**Waterproof digital micro servo with metal gears, 15 g class**

**Who needs it and why**
- Our customer supplies steering and control units to a large maker of model cars, boats and planes. Wet running and crashes destroy the servos used now.
- Its contract is renegotiated every year, so bought items must be types that several makers offer.

**Volume**
- 200,000 a year.

**Performance**
- At least 0.35 N m at stall on 6 V (3.6 kg on a 10 mm horn).
- 60 degrees in 0.12 s on 6 V, unloaded.
- 180 degrees of travel. If control is lost, the output must stop within 10 degrees of either end without damage.
- Must hold 0.1 N m steadily.
- Supply 4.8 to 6 V; no more than 1.5 A.

**Size and mass**
- 15 g with its lead.
- At most 17 mm from the frame's mounting face to the top of the output.
- At most 21 mm below that face, loose wire not counted.

**Must fit**
- Frame cut-out 23.5 x 12.7 mm; the servo is dropped in from above.
- Two rubber grommets on the long centre line, 27.2 mm apart, with 3.9 mm necks made for a 1.9 mm plate.
- Standard horns: 25-tooth spline, 5.9 mm across, M3 screw.
- Receiver: JR-pattern three-way plug, standard servo pulse, lead at least 250 mm long.

**Environment and service**
- IP67: dust, mud, and 1 m of fresh water for 30 minutes.
- Workshops replace stripped gears with hand tools. The servo must seal again afterwards.

---

**Enough torque from a room 10 mm wide**

The cut-out decides most things. I take a body of 23 x 12.2 mm; with 1 mm walls that leaves 21 x 10.2 mm inside. The load is 0.35 N m, or 35 N on a 10 mm horn, and the supply allows 9 W at stall.

A brushed flat-can motor, 8 x 10 x 12 mm, gives 3.3 mN m at stall on 6 V with a 4 ohm winding. Bridge and lead add about 0.25 ohm, so it draws 6 / 4.25 = 1.41 A and gives 3.1 mN m. I lay it out standing, shaft up, beside the position sensor. Lying lengthwise beside the sensor it doesn't fit: 12 mm of motor, 2.4 mm of its shaft and 7.4 mm of sensor across the flats make 21.8 mm, and the gears would have to turn a corner as well.

Four spur stages at 0.88 each, less the drag of the output's bearings and seal, give about 56% efficiency. The ratio must then be at least 0.35 / (0.0031 x 0.56) = 201. Speed caps it: 60 degrees in 0.12 s is 83 rpm, and 23,000 / 83 = 276. One 7:30 stage and three of 8:30 give 226.

Three stages would waste less and need about 177, or 5.6 a stage. On 8-tooth pinions that is a 45-tooth wheel, 13.8 mm over its tips at module 0.3, the finest hob I can count on. It doesn't fit. A 30-tooth wheel is 9.27 mm over its tips and does.

All wheels turn on two axes 5.65 mm apart. Gears 1 and 3 share a fixed hardened 1 mm pin; gear 2 turns on the sensor's 1.3 mm shaft, right under the output. Pinions this small need a profile shift of +0.55 to avoid deep undercut, and the wheels take -0.55. The load pushes gear 2 away through its running play, so I set the pin 0.05 mm closer to it and make the output gear smaller by as much.

The last mesh carries 0.39 / 0.0045 = 87 N at stall, and each mesh before it roughly a third of the next. So the faces grow from 0.8 and 0.8 to 1.2 and 2.7 mm. The first two wheels are brass; gear 3, the output gear and the three compound gears' pinions are hardened 420 stainless. Each of those pinions sits with shortened teeth in a toothed hole in its wheel, so shape carries the torque and not friction alone.

**A spline bigger than its bearing**

A horn load tips the output. If the sensor's shaft were the lower support, it would see about 96 N some 4.4 mm above its bush: 96 x 4.4 / 0.216 = 1,960 MPa in a 1.3 mm shaft. It would bend. So a phosphor bronze plate, 0.8 mm thick, bridges the first three gears and carries the output's journal in a reamed 2.8 mm hole. An MR84 ball bearing sits above the gear.

The two supports are 4.3 mm apart. With 35 N at mid-spline, the horn puts 77 N on the ball bearing and the gear's 93 N normal force adds 39 N: 116 N against a static rating of 140 N. A horn blocked at the full 0.39 N m raises that to about 125 N. The plate's hole takes about 100 N on 2.8 x 0.7 mm, or 51 MPa.

The 5.9 mm spline can't pass a 4 mm bore. A 6 x 10 mm bearing would let it through, but with the same 1.2 mm of plastic round it the boss would be 12.5 mm across, wider than the body. So shaft and gear are two pieces. The gear is pressed onto a 3.95 mm stem with two flats and clamps the bearing's inner ring against the shaft's shoulder.

The plate also stops the travel. A lug under the output gear runs in a curved slot and meets its ends at 95 degrees each way. At stall it bears 0.393 / 0.003 = 131 N on 0.8 mm², or 164 MPa, which hard bronze with a yield of some 500 MPa takes. That push also raises the load in the journal's hole to about 142 N, or 72 MPa.

**A case that opens and still seals**

Sealant in the seams would keep water out once, but the workshop has to get in. I use moulded silicone gaskets 0.95 mm thick in 0.7 mm grooves, so 26% squeeze. The grooves' rims meet the next piece and take the screws' load.

At the shaft, a greased 6 x 0.8 mm O-ring is squeezed 20%. Its gland would normally be an undercut in the boss. I close it from below with a thin stainless washer lying on the bearing's outer ring, so the whole bore steps down in one direction and a single core forms it.

The three case parts are injection moulded in PBT with 30% glass. Polyamide is tougher but swells in water and would move the gear centres. Moulding asks for 0.5 degrees of draft and 0.8 to 1 mm ribs and walls. At this volume it also pays to mould in every seat, post and guide.

The lead leaves through the underside in an EPDM boot. On the end face, a boot standing out 3 mm would not pass the 23.5 mm cut-out.

**Sensor, board and wires**

The sensor is a 5 kilohm potentiometer with 220 degrees of track. Its slit shaft end is sprung between flats in the output shaft, so it turns without lash, while a looser round part keeps the output's tilt off it. It is soldered straight into the board beneath, which needs no wires. The 11.65 x 9.9 mm board lies on posts of the cover. The lead's three wires and the motor's two have slack inside, so the case can be drawn apart. No wire crosses the moving joint.

Blanks for the flat wheels are stamped, then broached and hobbed; the pinions are turned and hobbed. Output gear and output shaft are metal injection moulded, because lug, spline and socket would each need an operation of their own. Their fits, the gear's teeth, the shaft's running diameters and its thread are cut afterwards.

**Building it and opening it**

Pinions go into wheels, and the output is built up with its bearing, gear, washer and ring. Motor and gear pin go into the middle case. Boot, gasket, board and lead go into the cover, then the middle case is wired and lowered on. The gears drop in from above, then the plate on its two pegs, then the output with its lug at mid-travel. The top case slides over, centring the plate, and four 1.2 x 18 mm screws from below close everything. To change gears, the same four screws come out and the top lifts off. This frees the lower seam too, so both gaskets need a look.

**Against the brief**

- Stall torque: met by calculation, 0.39 N m on 6 V at the estimated 56% efficiency; below 50% it would miss. On 4.8 V it is only 0.31, and whether the board runs properly there is to be tested.
- Speed: met, 23,000 / 226 = 102 rpm, or 0.10 s against 0.12 from the motor's free speed; run-up and the seal's drag add about 4 ms.
- Travel and stops: met for position, 180 degrees with stops 5 degrees beyond each end. The stop bears stall torque, but a run into it at full speed, with the rotor's momentum behind it, is to be tested.
- Holding 0.1 N m: to be tested. It takes about 0.36 A and puts 0.5 W into the motor.
- Current: not shown for every motor. At stall on 6 V with a winding of 4 ohm it is 1.41 A for the motor and some 10 mA for the logic; a winding more than about 5% below that, by its tolerance or from cold, would break the limit of 1.5 A. So its lowest resistance must be agreed with the motor's maker before release. A sudden reversal at full speed would briefly draw nearly twice the stall current, so the firmware, once written, must bring the drive in gradually at each reversal, which slows the response a little: to be tested.
- Mass: missed. I estimate 15 g without the lead's wires and 17 g with them. Cutting the lead to 250 mm would save only about 0.3 g, so the buyer must be asked whether 17 g will do.
- Height: met, 14.6 mm above the ears' underside, which leaves 2.4 mm for the grommets' lower flanges, and 18.3 mm below it, boot included.
- Cut-out: met, 23 x 12.3 mm over the side label.
- Grommets: partly met. The necks fit, and slip in through the ears' open tips. But the end wall is only 2.1 mm from each grommet's centre, so the flanges need a flat on that side. Whether such grommets will do is a question for the buyer.
- Spline, horn screw, plug and lead: met; the lead is about 300 mm long. Reading the servo pulse is to be tested once the firmware exists.
- Gear changes with hand tools: partly met. Gears 1 to 3 and the complete output lift out after four screws; the motor's pinion stays with the motor, which is glued and soldered in. So I offer the middle case as a spare with motor and pinion fitted, which leaves the workshop two wires to solder.
- IP67, and sealing again after repair: to be tested.
- Crashes: not shown. A blow on the horn can load teeth, bearing and press fits beyond stall torque; what they bear has to be worked out, then tested.
- Several makers for bought items: met for bearing, pin, O-ring and plug; for motor, sensor, seal washer and the long thin screws, second makers are still to be found and tested. The board's parts have yet to be chosen by the same rule.

Some weak spots stay open. The last mesh sees an estimated 1,950 MPa on its flanks at stall, still to be checked against the hardened steel's limit and tested; it is meant for occasional stalls, and lasting loads should stay under a third of stall torque. Its backlash alone gives about 0.8 degrees of free play at the horn. Only the press fit of gear on stem holds the shaft against a pull; its grip at the least interference, 0.013 mm, must be calculated and tried out. There is no current sensing, so the cut-off at stall rests on firmware still to be written. Should that fail, a blocked servo puts 8 W into its motor and can burn a hand or start a fire, so a second cut-off, independent of the firmware, must open the motor's feed when a stall lasts. It may add 0.05 ohm at most, which costs about 1% of the stall torque. This need is missed so far: the circuit and its room on the board have still to be worked out, and its delay is to be tested. And a freshly charged five-cell pack at 7 V would take the ball bearing to about 146 N at stall, past its rating, so the firmware must limit the drive above 6 V or the buyer must rule such packs out.

The model that follows doesn't have the second cut-off. It can't be released until that is in, every check and test named above is passed, stall and reversals stay within 1.5 A with every motor, and the buyer has agreed to mass and grommets.

design.py (build123d, millimetres) builds the pieces and their assembly, and ends with product, the parts list, where each made piece names the folder of its shop programs. Its other words: bodies: what moves as one, the first standing still; joins: how the copies of a body hold; joints: a tree, each at 0 in the pose drawn; couples: gears, screws, belts and cables; cables: drawn only; order: each copy with the way it comes from, and how far; show: about six seconds of the product at work; stands: false if it is held, hung or bolted down; mounted: what a wall, door or bench holds; in_place: wound, tied or threaded where it sits; yearly: how many are made in a year; spec: the ratings, loads, sizes and flows of such a product; drives: what moves each axis; tools: tool points with their payload; tolerances: datums, sizes and fits that matter, by piece. Part 1 of 2:

FILE: design.py
"""Waterproof 15 g digital micro servo with metal gears: at least 0.35 N m at stall on 6 V, 180 degrees, 4.8 to 6 V."""

import math

from build123d import *


# ---- Case. Heights count from the underside of the bottom cover.
LENGTH, WIDTH, CORNER_R = 23, 12.2, 0.3
LOWER_SEAM, UPPER_SEAM, ROOF = 5.8, 15.3, 23.5
EDGE_R = 0.2
DRAFT = 0.5
WALL = 1
RIB = 0.8
INSIDE_R, FLOOR_R = 0.3, 0.25  # corners of the rooms
FIT = 0.05  # play a side in moulded seats
TOP_PARTING = 16.8  # the mould's line along top case and ears
EAR_SPAN, EAR_TOP = 29.6, 17.2
EAR_HOLE_D, EAR_HOLE_X, EAR_MOUTH = 3.9, 13.6, 3.3
EAR_RIB_W, EAR_RIB_TOP, EAR_RIB_R, EAR_ROOT_R = 1, 18.1, 1.6, 0.4
OUTPUT_X = 5.7
BOSS_D, BOSS_TOP, BOSS_FOOT_R = 10.5, 25.9, 0.3
COLLAR_D, COLLAR_TOP = 7.5, 26.2
LOBE_W, LOBE_END, LOBE_TOP, LOBE_BLEND = 4, -3.1, 25, 1.5
TONGUE_W, TONGUE_END, TONGUE_BLEND = 1.8, -1.3, 0.6
DIMPLE_D, DIMPLE_DEPTH, DIMPLE_Z = 0.8, 0.1, 20.3
RECESS_X, RECESS_L, RECESS_W, RECESS_DEPTH = -7.3, 7, 10, 0.15
CEILING = ROOF - WALL
DECK_UNDER, DECK_TOP = 13.9, 14.7
RELIEF_R = 4.95  # the end wall is hollowed round the two wheels on the output's axis

# Each seam: the upper piece's flat face presses a gasket by 26% into a groove of the lower one, whose rim hides it and bears the screws' load.
RIM, GASKET_ROOM, GASKET_T, BULGE = 0.45, 0.7, 0.95, 0.25
LIP_W, LIP_H, LIP_END = 0.45, 0.55, -2.8  # the groove's inner wall, and where the cover's ends before the motor
TAB_L, TAB_H, TAB_LEAD = 1, 0.45, 0.15  # four tabs stand above the seam and centre the upper piece
LIP_X, LIP_Y = LENGTH / 2 - WALL - BULGE, WIDTH / 2 - WALL - BULGE
POST_BACK = WIDTH / 2 - WALL - 2 * FIT  # of the posts that reach up into the next piece
UPPER_REBATE, LOWER_REBATE = UPPER_SEAM - GASKET_ROOM, LOWER_SEAM - GASKET_ROOM
SCREW_X, SCREW_Y, POST_R = 10, 4.65, 1.3
SCREW_D, SCREW_L, SCREW_PITCH, HEAD_D, HEAD_H = 1.2, 18, 0.4, 1.9, 0.7
SCREW_HOLE, SCREW_PILOT, SCREW_SEAT = 1.3, 1, 0.8
WAIST_Z = (LOWER_SEAM + UPPER_SEAM) / 2
SCREW_PAD_R, SCREW_PAD_TOP = 1.6, 1.7
SCREWS = [(i * SCREW_X, j * SCREW_Y) for i in (-1, 1) for j in (-1, 1)]

# ---- Labels
FILM, LABEL_R = 0.1, 0.6
SIDE_LABEL, SIDE_LABEL_AT = (21.4, 8.6), (-0.4, 10.3)
TOP_LABEL, TOP_LABEL_X = (4.2, 9.2), -8.5

# ---- Gear train: module, pinion's teeth, wheel's teeth, wheel's face; from the motor to the output, 226:1
STAGES = [(0.3, 7, 30, 0.8), (0.3, 8, 30, 0.8), (0.3, 8, 30, 1.2), (0.3, 8, 30, 2.7)]
PRESSURE_ANGLE, PINION_SHIFT = 20, 0.55
WHEEL_SHIFT = -PINION_SHIFT  # the shifts cancel, so the gears run on their pitch circles
PINION_BACKLASH, WHEEL_BACKLASH = 0.02, 0.04
MESH_SET = 0.05  # the gear pin stands this much nearer the sensor's shaft, since the load pushes gear 2 away through its play
OUTPUT_SHIFT = round(WHEEL_SHIFT - MESH_SET / STAGES[3][0], 2)  # the output runs in close bearings, so its gear is that much smaller
TOPPING = 0.15  # modules taken off a pinion's tips to keep a land
STUB_D, WHEEL_HOLE_D = 2.8, 2.3  # tip of a pinion's shortened teeth, and the narrowest width of the toothed hole in its wheel where they sit
GEAR_GAP, END_PLAY = 0.3, 0.15  # between two wheels; along each shaft and under the motor
PRESS, PIN_PRESS = 0.02, 0.01  # interference: pinions in their wheels and the output's flats in its gear; the gear pin
STEM_PRESS, MOTOR_PRESS = 0.05, 0.015  # interference: the output's stem in its gear; the motor's shaft in its pinion
SLIP = 0.03  # play of the output's journal and of its bearing's outer ring in their holes
BREAK, LEAD_IN = 0.1, 0.25  # chamfers of the small turned pieces and of moulded seats
SEAT_POSITION = 0.12  # zone of the sensor's and the bearing's seat, from the gear pin's
RATIO = math.prod(wheel / pinion for _, pinion, wheel, _ in STAGES)
CENTRES = [module * (pinion + wheel) / 2 for module, pinion, wheel, _ in STAGES]
PIN_X = OUTPUT_X - CENTRES[3] + MESH_SET
MOTOR_X = PIN_X - CENTRES[0]
*WHEEL_Z, PLATE_Z = (DECK_TOP + GEAR_GAP * (k + 0.5) + sum(stage[3] for stage in STAGES[:k]) for k in range(4))
PIN_D, PIN_L, PIN_Z, PIN_BOSS_D, PIN_PAD_D = 1, 12, 12.2, 2.6, 1.9
RUNNING = 0.05  # play of a gear on its pin
WHEEL_ROOM_R, WHEEL_ROOM_W = 4.85, 3.6  # the deck's hollow under wheel 1, and where it breaks out at the sides
WHEEL_PAD_R = (1.6, 2.4)  # the arc on the deck that gear 2 rides on

# ---- Bearing plate: it bridges the first three gears, and is the output's lower bearing, its thrust face and its two end stops.
PLATE_T, PLATE_W, PLATE_TAIL, PLATE_GAP, PLATE_R = 0.8, 9.8, -6, 0.2, 0.4
PLATE_TOP = PLATE_Z + PLATE_T
PLATE_NOSE = LENGTH / 2 - WALL - PLATE_GAP
JOURNAL_D, FORK_W = 2.8, 3.7  # the output's hole; the opening for the third pinion
TRAVEL, OVERTRAVEL = 90, 5  # degrees each way
LUG_R, LUG_ANGLE, LUG_H, LUG_CORNER, LUG_PLAY = (2.3, 3.7), 30, 1, 0.2, 0.1
PEG_X, PEG_Y, PEG_D, PEG_HOLE, PEG_POST_D = -4.6, 3.4, 0.9, 1.1, 1.6
PILLAR_X = (PIN_X + OUTPUT_X) / 2
PILLAR_FACE = [(-1, 4.45), (-0.3, 4.1), (0.3, 4.1), (1, 4.45)]  # its inner side, in the niche between the wheels
HOLD_DOWN_Y = 4.2
GUIDE_W, NOSE_GUIDE_Y, TAIL_GUIDE_X = 1.4, 2, -3.4

# ---- Motor and position sensor
MOTOR_D, MOTOR_FLATS, MOTOR_L = 10, 8, 12
MOTOR_NOSE_D, MOTOR_NOSE_H, MOTOR_SHAFT_D, MOTOR_SHAFT_L = 4, 0.6, 1, 2.4
MOTOR_TAG_Y, MOTOR_TAG_L, MOTOR_RIB_L = 3.7, 0.7, 7.5
MOTOR_RPM, MOTOR_STALL = 23000, 0.0033  # at 6 V; N m
MOTOR_OHMS, FEED_OHMS = 4, 0.25  # the winding; the bridge and the lead
EFFICIENCY = 0.56  # 0.88 a stage for teeth and journal, less the drag of the output's bearings and ring
POT_D, POT_FLATS, POT_H, POT_BUSH_D, POT_BUSH_H = 8.4, 7.4, 2.4, 3, 0.8
POT_FOOT, POT_FOOT_H = (1, 0.6), 1.2  # two feet hold it above the board's parts
POT_SHAFT_D, POT_SHAFT_FLATS, POT_SHAFT_L = 1.3, 1, 8
POT_SLIT_W, POT_SLIT_L, POT_GRIP = 0.25, 2.6, 0.03  # the socket springs the slit end together, so that it turns without lash and still slides
POT_PIN_X, POT_PIN_PITCH, POT_PIN_L, POT_RIB_X = 3.3, 1.5, 2.8, 1.2
POT_BEAD_R, POT_BEAD_L, POT_CRUSH = 0.25, 1.3, 0.05  # a bead on each rib is crushed by the sensor's flat, so that its body cannot turn
POT_Z = DECK_UNDER - 0.1  # the sensor stands on the board, shut in under the deck
UNIT_PLAY = 0.05  # inside motor and sensor

# ---- Output
SPLINE_D, SPLINE_ROOT_D, SPLINE_TEETH = 5.9, 5.35, 25  # standard 25T servo spline
SPLINE_Z, TIP, TIP_CHAMFER = 27, 29.9, 0.45
NECK_D, NECK_W = 5.2, 0.3
LAND_D = 6
HORN_THREAD, HORN_PITCH, HORN_SINK_D = 3, 0.5, 3.5  # M3 horn screw
HORN_THREAD_L, HORN_DRILL_L = 4, 5.2
HUB_D, HUB_UNDER, HUB_OVER = 5, 0.1, 0.15  # the gear's hub runs on the plate and clamps the bearing's inner ring
GEAR_Z = PLATE_TOP + HUB_UNDER
GEAR_TOP = GEAR_Z + STAGES[3][3]
STEM_D, STEM_FLATS = 3.9, 3  # the gear's hole
BEARING_BORE, BEARING_D, BEARING_W = 4, 8, 2  # MR84
BEARING_Z = GEAR_TOP + HUB_OVER
BEARING_TOP = BEARING_Z + BEARING_W
STEM_Z = (GEAR_Z, BEARING_Z + BREAK)
SHAFT_HOLE_D = 6.2
WASHER_D, WASHER_T = 7.9, 0.2  # it lies on the bearing's outer ring and is the floor of the O-ring's gland
ORING_CORD, ORING_SQUEEZE, GROOVE_W, GROOVE_LEAD = 0.8, 0.2, 1, 0.15  # greased, on a slow shaft that only swings; 79% fill, 4 N mm of drag
GROOVE_D = LAND_D + 2 * ORING_CORD * (1 - ORING_SQUEEZE)
SEAT_TOP, GROOVE_TOP = BEARING_TOP + WASHER_T + END_PLAY, BEARING_TOP + WASHER_T + GROOVE_W
SOCKET_D = POT_SHAFT_D + 0.08  # the play keeps the output's tilt off the sensor's shaft
SOCKET_ROUND, SOCKET_FLATS, SOCKET_DEPTH = 2.1, 2.5, 3.5  # where its round part ends, its flats begin and its floor lies

# The pinions' bores and lengths, from the motor's on
PINIONS = [
    (MOTOR_SHAFT_D - MOTOR_PRESS, 1.5),
    (PIN_D + RUNNING, WHEEL_Z[2] - WHEEL_Z[0]),
    (POT_SHAFT_D + RUNNING, PLATE_Z - END_PLAY - WHEEL_Z[1]),
    (PIN_D + RUNNING, GEAR_TOP - WHEEL_Z[2]),
]

# ---- Board and wiring
BOARD_T, BOARD_X, BOARD_W = 0.8, (-1.35, 10.3), 9.9
BOARD_Z = POT_Z - POT_H - POT_FOOT_H - BOARD_T
BOARD_POSTS = [(0.9, 3.5), (OUTPUT_X, 4.1)]  # x and inner face of the cover's two pairs of posts
NOTCH_W, NOTCH_Y = 1, 4.2  # the first pair keys into the board's edges
PAD_X, PAD_PITCH, PAD_HOLE = -0.3, 1.45, 0.7
LEAD_X, LEAD_D, WIRE_D = 8.7, 1.2, 0.6
LEAD_PADS = [(PAD_X, k * PAD_PITCH) for k in (-1, 0, 1)]
MOTOR_PADS = [(3.8, k * PAD_PITCH) for k in (-2, 2)]
POT_PADS = [(OUTPUT_X + POT_PIN_X, k * POT_PIN_PITCH) for k in (1, 0, -1)]
MOTOR_LOOP_X = 5.7  # where the slack of the motor's wires turns back
BOOT, BOOT_R, BOOT_H = (2.2, 5.1), 0.7, 3
BOOT_FLANGE, BOOT_FLANGE_T, BOOT_SQUEEZE = (2.6, 5.8), 0.8, 0.1
BOOT_HOLE = 1.1
PLUG_L, PLUG_W, PLUG_T, PLUG_PITCH, PLUG_KEY = 14.2, 7.9, 2.7, 2.54, 0.6  # JR servo plug
CONTACT_W, CONTACT_L, CONTACT_SET = 1.6, 11, 2.2
TIE_W, TIE_T, TIE_WIRE, TIE_LOOP, TIE_R, TIE_TWISTS = 3.6, 0.12, 0.45, (7.2, 5.6), 1.7, 10

LIFT = 31.1
HANK = Plane((9.5, -15, LIFT - 22.3), x_dir=(0.35, 0.92, 0.2), z_dir=(0.58, -0.38, 0.72))
PLUG = Plane((23.4, -2.3, -11.3), x_dir=(-0.97, 0.22, 0.12), z_dir=(0.1, -0.1, 0.99))  # in the hank's frame
# Places of the red wire in the hank's frame, each with the way from it to the white wire
LEAD_PATH = [
    (17.8, 13, 5.2, 0.8, 0.3, -0.4), (19.3, 9.8, 4.2, 0.6, 0.1, -0.8), (17.3, 4.6, 2.8, 0.3, 0.1, -1), (10.6, 3.4, 1.4, 0.2, 0.3, -0.9),
    (2.8, 2.8, 0.5, 0.2, 0.1, -1), (-1.4, 2.6, 0.5, 0, 0.1, -1), (-5.6, 4.5, 1.3, 0.2, 0.3, -0.9), (-9.6, 8.5, 2.8, 0.2, 0.5, -0.9),
    (-15.1, 7.3, 4.2, -0.3, 0.3, -0.9), (-16.1, 2.1, 4.1, 0.1, 0.1, -1), (-9.9, -1.2, 2.5, 0, 0.6, -0.8), (-2.5, 0.2, 1.7, -0.2, 0.9, -0.3),
    (1.8, 0.2, 1.9, -0.1, 1, -0.1), (9.9, 1.3, 4, -0.1, 1, 0), (19.4, 1.8, 7.8, -0.1, 1, -0.1), (25.2, 1.6, 3.1, 0.1, 1, -0.1),
    (22.7, 1.7, -2.6, 0.1, 1, 0), (12.7, 2.4, -2.1, -0.1, 1, 0.2), (2.5, 0.4, -0.7, -0.1, 1, -0.1), (-1.6, 0, -0.6, -0.1, 1, -0.3),
    (-7.6, -1.1, -1.9, -0.2, 1, -0.2), (-13.6, -3.6, -3.7, -0.4, 0.8, -0.4), (-18.1, -4.7, 1.3, -0.4, 0.9, -0.1), (-15.5, -3.3, 6.1, -0.1, 1, -0.3),
    (-7.6, -2, 4.1, -0.2, 0.6, -0.7), (-1.5, -2.5, 0.5, -0.1, -0.2, -1), (2.5, -2.5, 0.5, 0.2, -0.5, -0.9), (9.8, -4.5, 2.8, 0.3, -0.4, -0.9),
    (16.7, -5.7, 5.8, 0.3, -0.7, -0.7), (22.4, -3.5, 3.4, -0.2, -0.5, -0.8), (22.1, -0.8, -0.2, -0.3, -0.7, -0.6), (14, 1, -1.7, -0.2, -0.9, -0.5),
    (2.2, 0.2, 0.7, -0.1, -1, 0.1), (-2, 0.5, 0.4, -0.2, -0.9, 0.3), (-8, 3, -1.2, -0.2, -1, -0.1), (-15.3, 4.5, -2.6, 0.3, -0.9, -0.2),
    (-18.8, 1.2, 0.2, 0.3, -0.6, -0.7), (-17.1, -2.5, 2, -0.2, -0.7, -0.7), (-7.3, -3.1, -1.3, 0.3, -0.9, 0), (-1.2, -0.1, -1.9, 0.1, -1, 0.1),
    (2.9, 0.2, -1.9, 0.1, -1, 0.2), (13.3, -0.8, -2.2, 0.2, -0.9, -0.3), (23.9, 0.5, 1, -0.4, -0.6, -0.7), (28.5, -2.3, -9, -0.2, -1, -0.1),
]

UP = (Align.CENTER, Align.CENTER, Align.MIN)
DOWN = (Align.CENTER, Align.CENTER, Align.MAX)
SLOPE = math.tan(math.radians(DRAFT))


def level(z):
    return Plane.XY.offset(z)


def polar(radius, degrees):
    return radius * math.cos(math.radians(degrees)), radius * math.sin(math.radians(degrees))


def drafted(sketch, amount, angle=DRAFT):
    """A level sketch raised, or sunk if the amount is negative, with sides that draw in."""
    with BuildPart(mode=Mode.PRIVATE) as prism:
        extrude(sketch, amount=abs(amount), dir=(0, 0, amount))
        sides = prism.faces().filter_by(lambda face: abs(face.normal_at().Z) < 0.5)
    neutral = Plane((0, 0, sketch.bounding_box().center().Z), z_dir=(0, 0, amount))
    return [solid.draft([face for face in sides if face in solid.faces()], neutral, angle) for solid in prism.solids()]


# ---------------------------------------------------------------- shared outlines
def case_outline(z, inset=0):
    """The outside of the case at a seam, or a line that runs inside it."""
    with BuildSketch(level(z)) as outline:
        RectangleRounded(LENGTH - 2 * inset, WIDTH - 2 * inset, CORNER_R + inset)
    return outline.sketch


def room_outline(z, inset=0):
    """The room inside the walls, with a screw post in each corner, or a line that runs inside it."""
    x, y, post = LENGTH / 2 - WALL - inset, WIDTH / 2 - WALL - inset, POST_R + inset
    with BuildSketch(level(z)) as room:
        Rectangle(2 * x, 2 * y)
        with GridLocations(LENGTH, WIDTH, 2, 2):
            RectangleRounded(LENGTH - 2 * (SCREW_X - post), WIDTH - 2 * (SCREW_Y - post), post, mode=Mode.SUBTRACT)
        fillet(room.vertices().filter_by(lambda v: math.isclose(abs(v.X), x) or math.isclose(abs(v.Y), y)), INSIDE_R - inset)
    return room.sketch


def hollow(mouth, floor):
    """The room of a case piece as a solid, drafted from its mouth and rounded at its floor."""
    room = drafted(room_outline(mouth), floor - mouth)[0]
    return room.fillet(FLOOR_R, room.faces().sort_by_distance((0, 0, floor))[0].edges())


def gasket_groove(seam):
    """The groove under a seam, between the rim and the inner wall."""
    with BuildPart(mode=Mode.PRIVATE) as groove:
        extrude(case_outline(seam, RIM), amount=-GASKET_ROOM)
        extrude(room_outline(seam, BULGE), amount=-GASKET_ROOM, mode=Mode.SUBTRACT)
    return groove.part


def seam_tabs(seam):
    """Four tabs with a lead-in, which enter the upper piece's corners between its end walls and its screw posts."""
    x, y, width = LENGTH / 2 - WALL - FIT, SCREW_Y - POST_R - FIT, LIP_W + BULGE - 2 * FIT
    with BuildPart(mode=Mode.PRIVATE) as tabs:
        with BuildSketch(level(seam - GASKET_ROOM)), GridLocations(2 * x - width, 2 * y - TAB_L, 2, 2):
            RectangleRounded(width, TAB_L, INSIDE_R - FIT)
        extrude(amount=GASKET_ROOM + TAB_H)
        chamfer(tabs.edges().group_by(Axis.Z)[-1], TAB_LEAD)
    return tabs.part


def side_ribs(z, x, reach, root=WIDTH / 2 - WALL + 0.2, width=RIB):
    """A rib on each long wall, standing in as far as y = reach."""
    with BuildSketch(level(z)) as ribs:
        with Locations((x, (root + reach) / 2), (x, -(root + reach) / 2)):
            Rectangle(width, root - reach)
    return ribs.sketch


def boss_outline(width, end, blend):
    """The foot of the boss on the roof, blended into a lobe that reaches to x = end."""
    with BuildSketch(level(ROOF)) as outline:
        with Locations((OUTPUT_X, 0)):
            Circle(BOSS_D / 2 + (BOSS_TOP - ROOF) * SLOPE)
        with Locations((end, 0)):
            SlotOverall(OUTPUT_X - end, width, align=(Align.MIN, Align.CENTER))
        fillet(outline.vertices().filter_by(lambda v: math.isclose(abs(v.Y), width / 2)).group_by(Axis.X)[-1], blend)
    return outline.sketch


def double_d(z, diameter, flats):
    with BuildSketch(level(z)) as section:
        Circle(diameter / 2)
        Rectangle(2 * diameter, flats, mode=Mode.INTERSECT)
    return section.sketch


def sector(z, inner, outer, angle):
    """Part of a ring about the origin, with its middle on +x: the stop lug, or the slot that it runs in."""
    with BuildSketch(level(z)) as ring:
        with BuildLine():
            arcs = [CenterArc((0, 0), radius, -angle / 2, angle) for radius in (inner, outer)]
            for end in (0, 1):
                Line(arcs[0] @ end, arcs[1] @ end)
        make_face()
        fillet(ring.vertices(), LUG_CORNER)
    return ring.sketch


def tip_diameter(module, teeth, shift):
    return module * (teeth + 2 + 2 * shift - 2 * TOPPING * (shift > 0))


def tooth_flank(module, teeth, shift, thinner, root_d=None, tip_d=None):
    """One flank of an involute tooth from root to tip, as radii and degrees from the tooth's middle."""
    angle = math.radians(PRESSURE_ANGLE)
    base = module * teeth / 2 * math.cos(angle)
    root = (root_d or module * (teeth - 2.5 + 2 * shift)) / 2
    tip = (tip_d or tip_diameter(module, teeth, shift)) / 2
    involute = lambda a: math.tan(a) - a
    half = (math.pi / 2 + 2 * shift * math.tan(angle) - thinner / module) / teeth + involute(angle)
    start = max(base, root)
    radii = [root] * (root < base) + [start, (start + tip) / 2, tip]
    return [(r, math.degrees(half - involute(math.acos(min(base / r, 1))))) for r in radii]


def toothed(teeth, flank, z=0):
    """The outline of a spur gear, with a tooth on +x."""
    pitch, (root, root_half), (tip, tip_half) = 360 / teeth, flank[0], flank[-1]
    with BuildSketch(level(z)) as gear:
        with BuildLine():
            for middle in (k * pitch for k in range(teeth)):
                for side in (-1, 1):
                    points = [polar(r, middle + side * half) for r, half in flank]
                    if len(points) > 3:
                        Line(*points[:2])
                    ThreePointArc(*points[-3:])
                CenterArc((0, 0), tip, middle - tip_half, 2 * tip_half)
                CenterArc((0, 0), root, middle + root_half, pitch - 2 * root_half)
        make_face()
    return gear.sketch


def socket_flank(number):
    """The toothed hole of wheel 1, 2 or 3, a press fit on its pinion's shortened teeth."""
    module, teeth, _, _ = STAGES[number]
    return tooth_flank(module, teeth, PINION_SHIFT, PINION_BACKLASH + PRESS, WHEEL_HOLE_D, STUB_D - PRESS)


def spline_points():
    """The corners of the spline's section: vee teeth with small lands."""
    pitch = 360 / SPLINE_TEETH
    tooth = [(SPLINE_ROOT_D, -0.42), (SPLINE_D, -0.12), (SPLINE_D, 0.12), (SPLINE_ROOT_D, 0.42)]
    return [polar(d / 2, (k + part) * pitch) for k in range(SPLINE_TEETH) for d, part in tooth]


# ---------------------------------------------------------------- case
def make_top_case():
    end_x = lambda z: LENGTH / 2 - (z - TOP_PARTING) * SLOPE
    with BuildPart() as case:
        # body and ears, drafted both ways from the parting line
        with BuildSketch(level(TOP_PARTING), mode=Mode.PRIVATE) as plan:
            RectangleRounded(EAR_SPAN, WIDTH, CORNER_R)
        extrude(plan.sketch, amount=ROOF - TOP_PARTING, taper=DRAFT)
        extrude(plan.sketch, amount=UPPER_SEAM - TOP_PARTING, taper=DRAFT)
        # the end walls sweep out into the ears' edge ribs
        with BuildSketch(Plane.XZ) as shoulders:
            Polygon((end_x(EAR_RIB_TOP), EAR_RIB_TOP), (EAR_SPAN, EAR_RIB_TOP), (EAR_SPAN, BOSS_TOP), (end_x(BOSS_TOP), BOSS_TOP), align=None)
            fillet(shoulders.vertices().group_by(Axis.Y)[0].sort_by(Axis.X)[0], EAR_RIB_R)
            mirror(about=Plane.YZ)
        extrude(amount=WIDTH, both=True, mode=Mode.SUBTRACT)
        with BuildSketch(level(EAR_TOP), mode=Mode.PRIVATE) as troughs:
            with GridLocations(2 * end_x(EAR_TOP) + WIDTH, 0, 2, 1):
                Rectangle(WIDTH, WIDTH - 2 * EAR_RIB_W)
        for trough in drafted(troughs.sketch, ROOF - EAR_TOP, -DRAFT):
            add(trough.fillet(EAR_ROOT_R, trough.edges().group_by(Axis.Z)[0].filter_by(Axis.Y)), mode=Mode.SUBTRACT)
        fillet(case.faces().sort_by(Axis.Z)[-1].edges(), EDGE_R)
        # mounting holes, open to the tips
        with BuildSketch(level(UPPER_SEAM)):
            with GridLocations(2 * EAR_HOLE_X, 0, 2, 1):
                Circle(EAR_HOLE_D / 2)
            with GridLocations(2 * EAR_HOLE_X + EAR_MOUTH, 0, 2, 1):
                Rectangle(EAR_MOUTH, EAR_MOUTH)
        extrude(amount=EAR_RIB_TOP - UPPER_SEAM, mode=Mode.SUBTRACT)
        # boss, blended into the tongue and the lobe over the gear pin, and its collar
        add(drafted(boss_outline(TONGUE_W, TONGUE_END, TONGUE_BLEND), BOSS_TOP - ROOF))
        fillet(case.faces().sort_by(Axis.Z)[-1].edges(), EDGE_R)
        add(drafted(boss_outline(LOBE_W, LOBE_END, LOBE_BLEND), LOBE_TOP - ROOF))
        fillet(case.faces().filter_by(Plane.XY).filter_by_position(Axis.Z, ROOF - FIT, ROOF + FIT)[0].inner_wires()[0].edges(), BOSS_FOOT_R)
        with Locations((OUTPUT_X, 0, BOSS_TOP)):
            Cylinder(COLLAR_D / 2, COLLAR_TOP - BOSS_TOP, align=UP)
        fillet(case.faces().sort_by(Axis.Z)[-1].edges(), EDGE_R / 2)
        # dimple in the labelled side
        with BuildSketch(Plane.XZ.offset(WIDTH / 2)):
            with Locations((0, DIMPLE_Z)):
                Circle(DIMPLE_D / 2)
        extrude(amount=-DIMPLE_DEPTH, taper=45, mode=Mode.SUBTRACT)
        # recess for the type label
        with BuildSketch(level(ROOF)):
            with Locations((RECESS_X, 0)):
                RectangleRounded(RECESS_L, RECESS_W, LABEL_R)
        extrude(amount=-RECESS_DEPTH, mode=Mode.SUBTRACT)
        # gear room and the screws' pilot holes
        mouth = UPPER_SEAM
        add(hollow(mouth, CEILING), mode=Mode.SUBTRACT)
        with Locations((OUTPUT_X, 0, mouth)):
            Cone(RELIEF_R, RELIEF_R - (CEILING - mouth) * SLOPE, CEILING - mouth, rotation=(0, 0, 180), align=UP, mode=Mode.SUBTRACT)
        with Locations(level(mouth)), Locations(*SCREWS):
            Cylinder(SCREW_PILOT / 2, CEILING - mouth, align=UP, mode=Mode.SUBTRACT)
            Cone(SCREW_HOLE / 2, SCREW_PILOT / 2, SCREW_PITCH, align=UP, mode=Mode.SUBTRACT)
        # guides with a lead-in, which meet the bearing plate's sides, nose and tail without play
        lean = (CEILING - PLATE_TOP) * SLOPE
        side = PLATE_W / 2 - lean
        with BuildSketch(level(CEILING), mode=Mode.PRIVATE) as guides:
            with Locations((PLATE_NOSE - lean, 0)), GridLocations(0, 2 * NOSE_GUIDE_Y, 1, 2):
                Rectangle(RIB, GUIDE_W, align=(Align.MIN, Align.CENTER))
        for sketch in (guides.sketch, side_ribs(CEILING, OUTPUT_X, side, side + RIB, 2 * GUIDE_W), side_ribs(CEILING, TAIL_GUIDE_X, side, side + RIB, GUIDE_W),
                       side_ribs(CEILING, PLATE_TAIL + lean - RIB / 2, PEG_Y, side + RIB)):
            for guide in drafted(sketch, PLATE_Z - LEAD_IN - CEILING):
                add(guide.chamfer(LEAD_IN, None, guide.edges().group_by(Axis.Z)[0]))
        # ribs that keep the plate on its pillars and posts
        for x in (PILLAR_X, PLATE_TAIL + RIB / 4):
            add(drafted(side_ribs(CEILING, x, HOLD_DOWN_Y), PLATE_TOP + FIT - CEILING))
        # upper seat of the gear pin, in a pad that ends the play of gears 1 and 3
        with Locations((PIN_X, 0, GEAR_TOP + END_PLAY)):
            Cylinder(PIN_PAD_D / 2, CEILING - GEAR_TOP - END_PLAY, align=UP)
            Cylinder(PIN_D / 2, PIN_Z + PIN_L + GEAR_GAP - GEAR_TOP - END_PLAY, align=UP, mode=Mode.SUBTRACT)
            Cone(PIN_D / 2 + 0.15, PIN_D / 2, LEAD_IN, align=UP, mode=Mode.SUBTRACT)
        # full round seat that the bearing slides into, O-ring gland, each with its lead-in, and shaft hole
        bore, gland = (BEARING_D + SLIP) / 2, GROOVE_D / 2
        with BuildSketch(Plane.XZ.shift_origin((OUTPUT_X, 0, 0))):
            Polygon((0, CEILING), (bore + LEAD_IN, CEILING), (bore, CEILING + LEAD_IN), (bore, SEAT_TOP), (gland + GROOVE_LEAD, SEAT_TOP), (gland, SEAT_TOP + GROOVE_LEAD),
                    (gland, GROOVE_TOP), (SHAFT_HOLE_D / 2, GROOVE_TOP), (SHAFT_HOLE_D / 2, COLLAR_TOP), (0, COLLAR_TOP), align=None)
        revolve(axis=Axis((OUTPUT_X, 0, 0), (0, 0, 1)), mode=Mode.SUBTRACT)
    return case.part


def make_middle_case():
    bottom, top = LOWER_SEAM, UPPER_REBATE
    over_board = POT_Z - POT_H
    with BuildPart() as case:
        for seam in (LOWER_SEAM, UPPER_SEAM):  # drafted both ways from the parting line, at the floor of the gasket's groove
            extrude(case_outline(top), amount=seam - top, taper=DRAFT)
        # the room under the deck, and the gasket's groove round the deck, which is sunk under wheel 1
        add(hollow(bottom, DECK_UNDER), mode=Mode.SUBTRACT)
        extrude(case_outline(top + LIP_H, RIM), amount=GASKET_ROOM - LIP_H, mode=Mode.SUBTRACT)
        add(gasket_groove(UPPER_SEAM), mode=Mode.SUBTRACT)
        add(seam_tabs(UPPER_SEAM))
        with BuildSketch(level(DECK_TOP)):
            with Locations((PIN_X, 0)):
                Circle(WHEEL_ROOM_R)
                Rectangle(WHEEL_ROOM_W, WIDTH - 2 * WALL)
        extrude(amount=LIP_H, mode=Mode.SUBTRACT)
        # screw holes, drafted from both ends to a waist
        waist, mouth = SCREW_HOLE / 2, SCREW_HOLE / 2 + (top - bottom) / 2 * SLOPE
        with Locations(level(WAIST_Z)), Locations(*SCREWS):
            Cone(waist, mouth, top - WAIST_Z, align=UP, mode=Mode.SUBTRACT)
            Cone(mouth, waist, WAIST_Z - bottom, align=DOWN, mode=Mode.SUBTRACT)
        # motor pocket: a partition on one flat, two ribs on the other
        with BuildSketch(level(DECK_UNDER), mode=Mode.PRIVATE) as partition:
            with Locations((MOTOR_X + MOTOR_FLATS / 2, 0)):
                Rectangle(RIB + 0.1, WIDTH - WALL, align=(Align.MIN, Align.CENTER))
        add(drafted(partition.sketch, over_board - DECK_UNDER))
        with BuildSketch(level(DECK_UNDER), mode=Mode.PRIVATE) as ribs:
            with Locations((MOTOR_X - MOTOR_FLATS / 2, 0)), GridLocations(0, MOTOR_FLATS / 2, 1, 2):
                Rectangle(WALL + 0.2, RIB, align=(Align.MAX, Align.CENTER))
        add(drafted(ribs.sketch, -MOTOR_RIB_L))
        # ribs that guide the sensor by its flats, and the crush beads at their roots that grip it
        for x in (OUTPUT_X - POT_RIB_X, OUTPUT_X + POT_RIB_X):
            add(drafted(side_ribs(DECK_UNDER, x, POT_FLATS / 2 + FIT), over_board - DECK_UNDER))
        with Locations((OUTPUT_X, 0, DECK_UNDER)), GridLocations(2 * POT_RIB_X, POT_FLATS + 2 * (POT_BEAD_R - POT_CRUSH), 2, 2):
            Cone(POT_BEAD_R - POT_BEAD_L * SLOPE, POT_BEAD_R, POT_BEAD_L, align=DOWN)
        # lower seat of the gear pin
        with Locations((PIN_X, 0, WHEEL_Z[0])):
            Cylinder(PIN_BOSS_D / 2, WHEEL_Z[0] - PIN_Z + RIB, align=DOWN)
            Cylinder((PIN_D - PIN_PRESS) / 2, WHEEL_Z[0] - PIN_Z, align=DOWN, mode=Mode.SUBTRACT)
            Cone((PIN_D - PIN_PRESS) / 2, PIN_D / 2 + 0.1, LEAD_IN, align=DOWN, mode=Mode.SUBTRACT)
        # two pillars and two posts carry the bearing plate; the posts' pegs keep it in place until the top case is on
        with BuildSketch(level(top), mode=Mode.PRIVATE) as pillars:
            with Locations(Location((PILLAR_X, 0)), Location((PILLAR_X, 0), 180)):
                Polygon(*PILLAR_FACE, (PILLAR_FACE[-1][0], POST_BACK), (PILLAR_FACE[0][0], POST_BACK), align=None)
            with Locations((PEG_X, 0)), GridLocations(0, 2 * PEG_Y, 1, 2):
                Circle(PEG_POST_D / 2)
        add(drafted(pillars.sketch, PLATE_Z - top))
        with Locations((PEG_X, 0, PLATE_Z)), GridLocations(0, 2 * PEG_Y, 1, 2):
            Cylinder(PEG_D / 2, PLATE_T + LEAD_IN, align=UP)
        chamfer(case.edges().group_by(Axis.Z)[-1], LEAD_IN)
        # arc that carries gear 2, open toward wheel 1
        with BuildSketch(level(DECK_TOP)):
            with Locations((OUTPUT_X, 0)):
                SlotArc(Edge.make_circle(sum(WHEEL_PAD_R) / 2, start_angle=-100, end_angle=100), WHEEL_PAD_R[1] - WHEEL_PAD_R[0])
        extrude(amount=WHEEL_Z[1] - DECK_TOP)
        # holes that centre the motor's nose and the sensor's bush
        for x, d in ((MOTOR_X, MOTOR_NOSE_D), (OUTPUT_X, POT_BUSH_D)):
            with Locations((x, 0, DECK_UNDER)):
                Cylinder((d + FIT) / 2, top + LIP_H - DECK_UNDER, align=UP, mode=Mode.SUBTRACT)
                Cone((d + FIT) / 2 + 0.2, (d + FIT) / 2, 0.2, align=UP, mode=Mode.SUBTRACT)
    return case.part


def make_bottom_cover():
    rebate = LOWER_REBATE
    with BuildPart() as cover:
        extrude(case_outline(LOWER_SEAM), amount=-LOWER_SEAM, taper=DRAFT)
        fillet(cover.faces().sort_by(Axis.Z)[0].edges(), EDGE_R)
        # room, and the gasket's groove with an inner wall along sides and ends; beside the motor its can backs the gasket
        add(hollow(LOWER_SEAM, WALL), mode=Mode.SUBTRACT)
        with BuildSketch(level(WALL), mode=Mode.PRIVATE) as lips:
            with Locations((LIP_END, 0)), GridLocations(0, 2 * (LIP_Y - LIP_W) + WALL, 1, 2):
                Rectangle(SCREW_X - POST_R + RIM - LIP_END, WALL, align=(Align.MIN, Align.CENTER))
            with GridLocations(2 * (LIP_X - LIP_W) + WALL, 0, 2, 1):
                Rectangle(WALL, 2 * (SCREW_Y - POST_R + RIM))
        add(drafted(lips.sketch, rebate + LIP_H - WALL))
        add(gasket_groove(LOWER_SEAM), mode=Mode.SUBTRACT)
        add(seam_tabs(LOWER_SEAM))
        # pads over the screw heads, and two just under the motor
        with BuildSketch(level(WALL)):
            with Locations(*SCREWS):
                Circle(SCREW_PAD_R)
            Rectangle(LENGTH - WALL, WIDTH - WALL, mode=Mode.INTERSECT)
        extrude(amount=SCREW_PAD_TOP - WALL)
        with BuildSketch(level(WALL)):
            with Locations((MOTOR_X, 0)), GridLocations(MOTOR_FLATS - 3 * RIB, 0, 2, 1):
                SlotOverall(MOTOR_NOSE_D, RIB, rotation=90)
        extrude(amount=DECK_UNDER - MOTOR_L - END_PLAY - WALL)
        # four posts carry the board and the sensor on it; two have keys for the board's notches
        for x, reach in BOARD_POSTS:
            add(drafted(side_ribs(WALL, x, reach, POST_BACK, NOTCH_W), BOARD_Z - WALL))
        extrude(side_ribs(BOARD_Z, BOARD_POSTS[0][0], NOTCH_Y + LEAD_IN, POST_BACK - BREAK, NOTCH_W - 2 * BREAK), amount=BOARD_T)
        chamfer(cover.edges().group_by(Axis.Z)[-1], BREAK)
        # sunk screw holes
        with Locations(*SCREWS):
            Cylinder(SCREW_HOLE / 2, rebate, align=UP, mode=Mode.SUBTRACT)
            Cylinder(HEAD_D / 2 + 1.5 * FIT, SCREW_SEAT, align=UP, mode=Mode.SUBTRACT)
        # slot for the lead's boot
        with BuildSketch():
            with Locations((LEAD_X, 0)):
                RectangleRounded(BOOT[0] - 2 * BOOT_SQUEEZE, BOOT[1] - 2 * BOOT_SQUEEZE, BOOT_R - BOOT_SQUEEZE)
        extrude(amount=WALL, mode=Mode.SUBTRACT)
    return cover.part


def make_seam_gasket():
    with BuildPart() as gasket:
        extrude(case_outline(0, RIM + FIT), amount=GASKET_T)
        extrude(room_outline(0), amount=GASKET_T, mode=Mode.SUBTRACT)
        with Locations(*SCREWS):
            Cylinder(SCREW_D / 2, GASKET_T, align=UP, mode=Mode.SUBTRACT)
    return gasket.part


def make_lead_boot():
    with BuildPart() as boot:
        with BuildSketch(level(WALL)):
            RectangleRounded(*BOOT, BOOT_R)
        extrude(amount=-WALL - BOOT_H)
        fillet(boot.faces().sort_by(Axis.Z)[0].edges(), EDGE_R)
        with BuildSketch(level(WALL)):  # flange inside the cover, flush with the side that lies at the end wall
            with Locations((BOOT[0] / 2, 0)):
                RectangleRounded(*BOOT_FLANGE, BOOT_R, align=(Align.MAX, Align.CENTER))
        extrude(amount=BOOT_FLANGE_T)
        with BuildSketch(level(-BOOT_H)):  # a tight hole for each wire
            with GridLocations(0, PAD_PITCH, 1, 3):
                Circle(BOOT_HOLE / 2)
        extrude(amount=BOOT_H + WALL + BOOT_FLANGE_T, mode=Mode.SUBTRACT)
    return boot.part


def label(size):
    with BuildPart() as film:
        with BuildSketch():
            RectangleRounded(*size, LABEL_R)
        extrude(amount=FILM)
    return film.part


def make_side_label():
    return label(SIDE_LABEL)


def make_top_label():
    return label(TOP_LABEL)


# ---------------------------------------------------------------- gears
def wheel(number):
    module, _, teeth, face = STAGES[number - 1]
    with BuildPart() as gear:
        extrude(toothed(teeth, tooth_flank(module, teeth, WHEEL_SHIFT, WHEEL_BACKLASH)), amount=face)
        extrude(toothed(STAGES[number][1], socket_flank(number)), amount=face, mode=Mode.SUBTRACT)
    return gear.part


def pinion_profile(number):
    """Radius and height of the turned blank's outside, from its lower end up; 0 is the motor's pinion."""
    module, teeth, _, _ = STAGES[number]
    tip, stub, length = tip_diameter(module, teeth, PINION_SHIFT) / 2, STUB_D / 2, PINIONS[number][1]
    start = [(tip - BREAK, 0), (tip, BREAK)]
    if number:
        seat = STAGES[number - 1][3]
        start = [(stub - BREAK, 0), (stub, BREAK), (stub, seat), (tip, seat)]
    return [*start, (tip, length - BREAK), (tip - BREAK, length)]


def pinion(number):
    module, teeth, _, _ = STAGES[number]
    bore, length = PINIONS[number]
    with BuildPart() as gear:
        with BuildSketch(Plane.XZ):
            Polygon((bore / 2, 0), *pinion_profile(number), (bore / 2, length), align=None)
        revolve(axis=Axis.Z)
        past_tip = tip_diameter(module, teeth, PINION_SHIFT) + PRESS
        extrude(toothed(teeth, tooth_flank(module, teeth, PINION_SHIFT, PINION_BACKLASH, tip_d=past_tip)), amount=length, mode=Mode.INTERSECT)
    return gear.part


def make_motor_pinion():
    return pinion(0)


def make_first_pinion():
    return pinion(1)


def make_second_pinion():
    return pinion(2)


def make_third_pinion():
    return pinion(3)


def make_brass_wheel():  # wheels 1 and 2
    return wheel(1)


def make_steel_wheel():
    return wheel(3)


def output_gear(rim, stock=0):
    """The output gear or its blank: a rim with the hub on both faces, the stop lug underneath and a hole with two flats."""
    face = STAGES[3][3]
    with BuildPart() as gear:
        extrude(rim, amount=face)
        with Locations((0, 0, -HUB_UNDER)):
            Cylinder(HUB_D / 2, HUB_UNDER + face + HUB_OVER, align=UP)
        extrude(sector(0, *LUG_R, LUG_ANGLE), amount=LUG_H, dir=(0, 0, -1))
        extrude(double_d(-HUB_UNDER, STEM_D - 2 * stock, STEM_FLATS - 2 * stock), amount=HUB_UNDER + face + HUB_OVER, mode=Mode.SUBTRACT)
        extrude(double_d(face + HUB_OVER, STEM_D + 2 * HUB_OVER, STEM_FLATS + 2 * HUB_OVER), amount=-HUB_OVER - stock, taper=45, mode=Mode.SUBTRACT)
    return gear.part


def make_output_gear():
    module, _, teeth, _ = STAGES[3]
    return output_gear(toothed(teeth, tooth_flank(module, teeth, OUTPUT_SHIFT, WHEEL_BACKLASH)))


def shaft_profile():
    """Radius and height of the output shaft's outside, from its lower end up: journal, stem, bearing seat, seal land, neck and spline."""
    journal, stem, seat, land, neck, spline = (JOURNAL_D - SLIP) / 2, (STEM_D + STEM_PRESS) / 2, BEARING_BORE / 2, LAND_D / 2, NECK_D / 2, SPLINE_D / 2
    neck_z = SPLINE_Z - NECK_W
    points = [(journal - BREAK, PLATE_Z), (journal, PLATE_Z + BREAK), (journal, STEM_Z[0]), (stem - BREAK, STEM_Z[0]), (stem, STEM_Z[0] + LEAD_IN), (stem, STEM_Z[1]),
              (seat, STEM_Z[1] + BREAK), (seat, BEARING_TOP), (land, BEARING_TOP), (land, neck_z - (land - neck)), (neck, neck_z), (neck, SPLINE_Z),
              (spline, SPLINE_Z + spline - neck), (spline, TIP - TIP_CHAMFER), (spline - TIP_CHAMFER, TIP)]
    return [(r, z - PLATE_Z) for r, z in points]


def stem_flats():
    """What the two flats that drive the output gear take off the stem."""
    with BuildPart() as flats:
        with GridLocations(0, STEM_FLATS + PRESS + STEM_D, 1, 2):
            Box(2 * STEM_D, STEM_D, STEM_Z[1] - PLATE_Z, align=UP)
    return flats.part


def sensor_socket(start=0):
    """The room for the sensor's shaft: round, then two ramps that lead its slit end in between the flats."""
    radius, flat = SOCKET_D / 2, (POT_SHAFT_FLATS - POT_GRIP) / 2
    with BuildPart() as socket:
        with BuildSketch(Plane.YZ):
            Polygon((0, start), (radius + BREAK, start), (radius + BREAK, SOCKET_ROUND), (flat, SOCKET_FLATS), (flat, SOCKET_DEPTH), (0, SOCKET_DEPTH), align=None)
            mirror(about=Plane.YZ)
        extrude(amount=POT_SHAFT_D, both=True)
        Cylinder(radius, 4 * SOCKET_DEPTH, mode=Mode.INTERSECT)
    return socket.part


def make_output_shaft():
    length = TIP - PLATE_Z
    core = (HORN_THREAD - HORN_PITCH) / 2
    point = math.tan(math.radians(31))  # a drill's cone
    with BuildPart() as shaft:
        with BuildSketch(Plane.XZ):
            Polygon((0, 0), *shaft_profile(), (0, length), align=None)
        revolve(axis=Axis.Z)
        with BuildSketch(level(SPLINE_Z - PLATE_Z)):
            Circle(LAND_D)
            Polygon(*spline_points(), align=None, mode=Mode.SUBTRACT)
        extrude(amount=TIP - SPLINE_Z, mode=Mode.SUBTRACT)
        # countersunk thread for the horn screw
        with BuildSketch(Plane.XZ.shift_origin((0, 0, length))):
            Polygon((0, 0), (0, -HORN_DRILL_L - core * point), (core, -HORN_DRILL_L), (core, -HORN_THREAD_L), (HORN_THREAD / 2, -HORN_THREAD_L),
                    (HORN_THREAD / 2, (HORN_THREAD - HORN_SINK_D) / 2), (HORN_SINK_D / 2, 0), align=None)
        revolve(axis=Axis.Z, mode=Mode.SUBTRACT)
        # flats for the gear, and the socket for the sensor's shaft with its lead-in
        add([stem_flats(), sensor_socket()], mode=Mode.SUBTRACT)
        Cone(SOCKET_D / 2 + BREAK, SOCKET_D / 2, BREAK, align=UP, mode=Mode.SUBTRACT)
    return shaft.part


def plate_outline():
    """The bearing plate's edge: a nose between the screw posts, and a fork round the third pinion."""
    post = POST_R + PLATE_GAP
    with BuildSketch() as outline:
        with Locations((PLATE_TAIL, 0)):
            Rectangle(PLATE_NOSE - PLATE_TAIL, PLATE_W, align=(Align.MIN, Align.CENTER))
        with Locations((LENGTH / 2, 0)), GridLocations(0, WIDTH, 1, 2):
            RectangleRounded(LENGTH - 2 * (SCREW_X - post), WIDTH - 2 * (SCREW_Y - post), POST_R, mode=Mode.SUBTRACT)
        with Locations((PIN_X + FORK_W / 2, 0)):
            SlotOverall(LENGTH, FORK_W, align=(Align.MAX, Align.CENTER), mode=Mode.SUBTRACT)
        fillet(outline.vertices().filter_by(lambda v: math.isclose(abs(v.Y), PLATE_W / 2) or math.isclose(v.X, PLATE_NOSE) or math.isclose(v.X, PLATE_TAIL)), PLATE_R)
    return outline.sketch


def stop_slot():
    return Pos(OUTPUT_X, 0) * sector(0, LUG_R[0] - LUG_PLAY, LUG_R[1] + LUG_PLAY, 2 * (TRAVEL + OVERTRAVEL) + LUG_ANGLE)


def make_bearing_plate():
    with BuildPart() as plate:
        extrude(plate_outline(), amount=PLATE_T)
        extrude(stop_slot(), amount=PLATE_T, dir=(0, 0, 1), mode=Mode.SUBTRACT)
        with Locations((OUTPUT_X, 0)):
            Cylinder(JOURNAL_D / 2, PLATE_T, align=UP, mode=Mode.SUBTRACT)
        with Locations((PEG_X, 0)), GridLocations(0, 2 * PEG_Y, 1, 2):
            Cylinder(PEG_HOLE / 2, PLATE_T, align=UP, mode=Mode.SUBTRACT)
    return plate.part


# ---------------------------------------------------------------- board
def board_outline():
    with BuildSketch() as outline:
        with Locations((BOARD_X[0], 0)):
            RectangleRounded(BOARD_X[1] - BOARD_X[0], BOARD_W, 0.5, align=(Align.MIN, Align.CENTER))
        notch = POST_R + 0.15  # round the screw posts
        with Locations((LENGTH / 2, 0)), GridLocations(0, WIDTH, 1, 2):
            RectangleRounded(LENGTH - 2 * (SCREW_X - notch), WIDTH - 2 * (SCREW_Y - notch), notch, mode=Mode.SUBTRACT)
        with Locations((BOARD_POSTS[0][0], 0)), GridLocations(0, BOARD_W, 1, 2):
            SlotOverall(BOARD_W - 2 * NOTCH_Y, NOTCH_W, rotation=90, mode=Mode.SUBTRACT)
    return outline.sketch


def make_control_board():
    with BuildPart() as board:
        extrude(board_outline(), amount=BOARD_T)
        with Locations(*LEAD_PADS, *MOTOR_PADS, *POT_PADS):
            Cylinder(PAD_HOLE / 2, BOARD_T, align=UP, mode=Mode.SUBTRACT)
    return board.part


# ---------------------------------------------------------------- bought parts
def make_motor():  # the front face lies on z = 0
    with BuildPart() as can:
        with BuildSketch():
            Circle(MOTOR_D / 2)
            Rectangle(MOTOR_FLATS, MOTOR_D, mode=Mode.INTERSECT)
        extrude(amount=-MOTOR_L)
        chamfer(can.edges().group_by(Axis.Z)[-1], 0.3)
        Cylinder(MOTOR_NOSE_D / 2, MOTOR_NOSE_H, align=UP)
        with Locations((0, 0, -MOTOR_L)):
            Cylinder(MOTOR_NOSE_D / 2 - 0.3, 0.4, align=DOWN)  # rear bearing
            with GridLocations(0, 2 * MOTOR_TAG_Y, 1, 2):
                Box(0.2, 1, MOTOR_TAG_L, align=DOWN)
        with Locations((0, 0, MOTOR_NOSE_H)):
            Cylinder(MOTOR_SHAFT_D / 2 + 0.02, MOTOR_L + MOTOR_NOSE_H, align=DOWN, mode=Mode.SUBTRACT)
        with Locations((0, 0, -1)):  # the armature's room
            Cylinder(MOTOR_FLATS / 2 - 0.9, MOTOR_L - 3, align=DOWN, mode=Mode.SUBTRACT)
    return can.part


def make_motor_rotor():
    with BuildPart() as rotor:
        with Locations((0, 0, MOTOR_SHAFT_L)):
            Cylinder(MOTOR_SHAFT_D / 2, MOTOR_SHAFT_L + MOTOR_L - UNIT_PLAY, align=DOWN)
        chamfer(rotor.edges().group_by(Axis.Z)[-1], BREAK)
        with Locations((0, 0, -1 - UNIT_PLAY)):
            Cylinder(MOTOR_FLATS / 2 - 1.1, MOTOR_L - 3 - 2 * UNIT_PLAY, align=DOWN)
    return rotor.part


def make_potentiometer():  # its upper face lies on z = 0
    with BuildPart() as pot:
        with BuildSketch():
            Circle(POT_D / 2)
            Rectangle(POT_D, POT_FLATS, mode=Mode.INTERSECT)
        extrude(amount=-POT_H)
        chamfer(pot.edges().group_by(Axis.Z)[-1], 0.3)
        Cylinder(POT_BUSH_D / 2, POT_BUSH_H, align=UP)
        with Locations((POT_PIN_X, 0, -POT_H)), GridLocations(0, POT_PIN_PITCH, 1, 3):
            Box(0.2, 0.45, POT_PIN_L, align=DOWN)
        with Locations((0, 0, -POT_H)), GridLocations(0, POT_FLATS - POT_FOOT[1], 1, 2):
            Box(*POT_FOOT, POT_FOOT_H, align=DOWN)
        with Locations((0, 0, POT_BUSH_H)):
            Cylinder(POT_SHAFT_D / 2 + 0.02, POT_BUSH_H + POT_H - 0.6, align=DOWN, mode=Mode.SUBTRACT)
    return pot.part

def make_potentiometer_shaft():
    with BuildPart() as shaft:
        with Locations((0, 0, POT_SHAFT_L)):
            Cylinder(POT_SHAFT_D / 2, POT_SHAFT_L + POT_H - 0.6 - UNIT_PLAY, align=DOWN)
            with GridLocations(0, POT_SHAFT_FLATS + POT_SHAFT_D, 1, 2):
                Box(POT_SHAFT_D, POT_SHAFT_D, POT_SLIT_L, align=DOWN, mode=Mode.SUBTRACT)
        chamfer(shaft.edges().group_by(Axis.Z)[-1], BREAK)
        with Locations((0, 0, POT_SHAFT_L)):
            Box(2 * POT_SHAFT_D, POT_SLIT_W, POT_SLIT_L, align=DOWN, mode=Mode.SUBTRACT)
    return shaft.part


def make_bearing_inner_ring():
    with BuildPart() as ring:
        Cylinder(HUB_D / 2, BEARING_W, align=UP)
        Cylinder(BEARING_BORE / 2, BEARING_W, align=UP, mode=Mode.SUBTRACT)
    return ring.part


def make_bearing_outer_ring():  # with the room of balls and cage
    with BuildPart() as ring:
        Cylinder(BEARING_D / 2, BEARING_W, align=UP)
        chamfer(ring.edges().filter_by(GeomType.CIRCLE), BREAK)
        Cylinder(HUB_D / 2 + UNIT_PLAY, BEARING_W, align=UP, mode=Mode.SUBTRACT)
        with Locations((0, 0, 0), (0, 0, BEARING_W)):
            Cylinder(BEARING_D / 2 - 0.5, 0.3, mode=Mode.SUBTRACT)
    return ring.part


def make_shaft_ring():
    with BuildPart() as ring:
        Torus((LAND_D + ORING_CORD) / 2, ORING_CORD / 2)
    return ring.part


def make_seal_washer():
    with BuildPart() as washer:
        Cylinder(WASHER_D / 2, WASHER_T, align=UP)
        Cylinder(SHAFT_HOLE_D / 2, WASHER_T, align=UP, mode=Mode.SUBTRACT)
    return washer.part


def make_gear_pin():
    with BuildPart() as pin:
        Cylinder(PIN_D / 2, PIN_L, align=UP)
        chamfer(pin.edges().filter_by(GeomType.CIRCLE), BREAK)
    return pin.part


def make_case_screw():
    with BuildPart() as screw:
        Cylinder(HEAD_D / 2, HEAD_H, align=UP)
        fillet(screw.edges().group_by(Axis.Z)[-1], 0.3)
        Cylinder(SCREW_D / 2, SCREW_L, align=DOWN)
        chamfer(screw.edges().group_by(Axis.Z)[0], 0.3)
        with BuildSketch(level(HEAD_H)):  # cross recess
            Rectangle(SCREW_D, 0.3)
            Rectangle(0.3, SCREW_D)
        extrude(amount=-0.45, mode=Mode.SUBTRACT)
    return screw.part


def make_plug_housing():  # the wires enter at x = 0
    with BuildPart() as plug:
        Box(PLUG_L, PLUG_W, PLUG_T, align=(Align.MIN, Align.CENTER, Align.CENTER))
        chamfer(plug.edges().filter_by(Axis.X).group_by(Axis.Z)[-1], PLUG_KEY)
        with GridLocations(0, PLUG_PITCH, 1, 3):
            Box(CONTACT_SET + CONTACT_L, CONTACT_W, CONTACT_W, align=(Align.MIN, Align.CENTER, Align.CENTER), mode=Mode.SUBTRACT)
            Box(PLUG_L, 0.9, 0.9, align=(Align.MIN, Align.CENTER, Align.CENTER), mode=Mode.SUBTRACT)
            with Locations((PLUG_L * 0.6, 0, 0)):  # latch windows
                Box(2.4, CONTACT_W - 0.2, PLUG_T, align=DOWN, mode=Mode.SUBTRACT)
    return plug.part


def make_plug_contact():  # socket for a 0.64 square pin
    with BuildPart() as contact:
        Box(CONTACT_L, CONTACT_W, CONTACT_W, align=(Align.MIN, Align.CENTER, Align.CENTER))
        with Locations((CONTACT_L, 0, 0)):
            Box(CONTACT_L / 2, 0.64, 0.64, align=(Align.MAX, Align.CENTER, Align.CENTER), mode=Mode.SUBTRACT)
        Cylinder(LEAD_D / 2, CONTACT_L / 2, rotation=(0, 90, 0), mode=Mode.SUBTRACT)
    return contact.part


def make_twist_tie():  # in the hank's frame: a band round the strands, a twisted stem and two ends
    stem, fork = Vector(0.3, TIE_LOOP[0] / 2 + TIE_WIRE, 0.6), Vector(8.2, 7.3, 1)
    with BuildPart() as tie:
        for width, thick, places in ((TIE_W, TIE_T, [0]), (TIE_WIRE, TIE_WIRE * 0.6, [-TIE_W / 5, TIE_W / 5])):
            for x in places:
                with BuildSketch(Plane.YZ.offset(x)):
                    RectangleRounded(TIE_LOOP[0] + 2 * thick, TIE_LOOP[1] + 2 * thick, TIE_R + thick)
                    RectangleRounded(*TIE_LOOP, TIE_R, mode=Mode.SUBTRACT)
                extrude(amount=width / 2, both=True)
        for k in range(TIE_TWISTS + 1):
            with BuildSketch(Plane(stem + (fork - stem) * k / TIE_TWISTS, x_dir=(fork - stem).cross(Vector(0, 0, 1)), z_dir=fork - stem)):
                Rectangle(TIE_W / 2, 2 * TIE_WIRE, rotation=90 + 45 * k)
        loft()
        for end, flat in (((13.7, 10, 1), (0, 1, 0.25)), ((17.6, 7, 1), (0, 0, 1))):
            start = fork - (fork - stem) * 0.1
            way = Vector(end) - start
            with BuildSketch(Plane(start, x_dir=way.cross(Vector(flat)), z_dir=way)):
                Rectangle(TIE_W * 0.55, TIE_T)
                Circle(TIE_WIRE / 2)
            extrude(amount=way.length)
    return tie.part


# ---------------------------------------------------------------- places
def at(x, y, z, turn=0):
    return Location((x, y, z + LIFT), (0, 0, turn))


def point(x, y, z):
    return [x, y, z + LIFT]


def meshing(stage, wheel_turn, toward):
    """How far a stage's pinion is turned to mesh with its wheel, which lies toward that angle."""
    _, pinion_teeth, wheel_teeth, _ = STAGES[stage]
    return toward + (180 + (toward + 180 - wheel_turn) * wheel_teeth) % 360 / pinion_teeth


GEAR_3_TURN = meshing(3, 0, 0)
GEAR_2_TURN = meshing(2, GEAR_3_TURN, 180)
GEAR_1_TURN = meshing(1, GEAR_2_TURN, 0)
ROTOR_TURN = meshing(0, GEAR_1_TURN, 0)
SQUEEZE = (GASKET_T - GASKET_ROOM) / 2
PLUG_PLACE = HANK.location * PLUG.location
SIDE_LABEL_PLACE = at(SIDE_LABEL_AT[0], (UPPER_REBATE - SIDE_LABEL_AT[1]) * SLOPE - WIDTH / 2, SIDE_LABEL_AT[1]) * Rot(90 + DRAFT, 0, 0)


def cable(d, colour, way):
    return {"d": d, "finish": f"{colour} plastic", "through": [["case", list(place), list(heading)] for place, heading in way]}


def lead_wire(side, colour):
    """One wire of the lead, from its pad in a slack S to the boot, and through the hank into its contact."""
    pad, hole = LEAD_PADS[side + 1], (LEAD_X, side * PAD_PITCH)
    down, along, inward = (0, 0, -1), (1, 0, 0), Plane(PLUG_PLACE).x_dir
    bend, flange = 3 * LEAD_D, WALL + BOOT_FLANGE_T
    inside = [(point(*pad, BOARD_Z), down), (point(*pad, flange + 2 * bend), down), (point(PAD_X + bend, pad[1], flange + bend), along),
              (point(LEAD_X - bend, pad[1], flange + bend), along), (point(*hole, flange), down)]
    in_plug = lambda x: (PLUG_PLACE * Pos(x, side * PLUG_PITCH, 0)).position
    stations = [HANK.from_local_coords(Vector(row[:3]) + Vector(row[3:]).normalized() * side * LEAD_D) for row in LEAD_PATH]
    hank = Edge.make_spline([Vector(point(*hole, -BOOT_H)), *stations, in_plug(0)], tangents=[Vector(down), inward], scale=False)
    steps = 2 * len(LEAD_PATH)
    return cable(LEAD_D, colour, [*inside, *((hank @ (k / steps), hank % (k / steps)) for k in range(steps + 1)), (in_plug(CONTACT_SET + CONTACT_L / 4), inward)])


def motor_wire(pad, colour):
    """From the motor's tag to its pad, in a loop that lets the cover and the board be drawn clear of the case."""
    x, y = pad
    z, bend = DECK_UNDER - MOTOR_L - MOTOR_TAG_L + WIRE_D / 3, 3 * WIRE_D
    out, up, back = (1, 0, 0), (0, 0, 1), (-1, 0, 0)
    return cable(WIRE_D, colour, [(point(MOTOR_X, math.copysign(MOTOR_TAG_Y, y), z), out), (point(x, y, z), out), (point(MOTOR_LOOP_X, y, z), out),
                                  (point(MOTOR_LOOP_X + bend, y, z + bend), up), (point(MOTOR_LOOP_X, y, z + 2 * bend), back),
                                  (point(x + bend, y, z + 2 * bend), back), (point(x, y, z + 3 * bend), up), (point(x, y, BOARD_Z), up)])
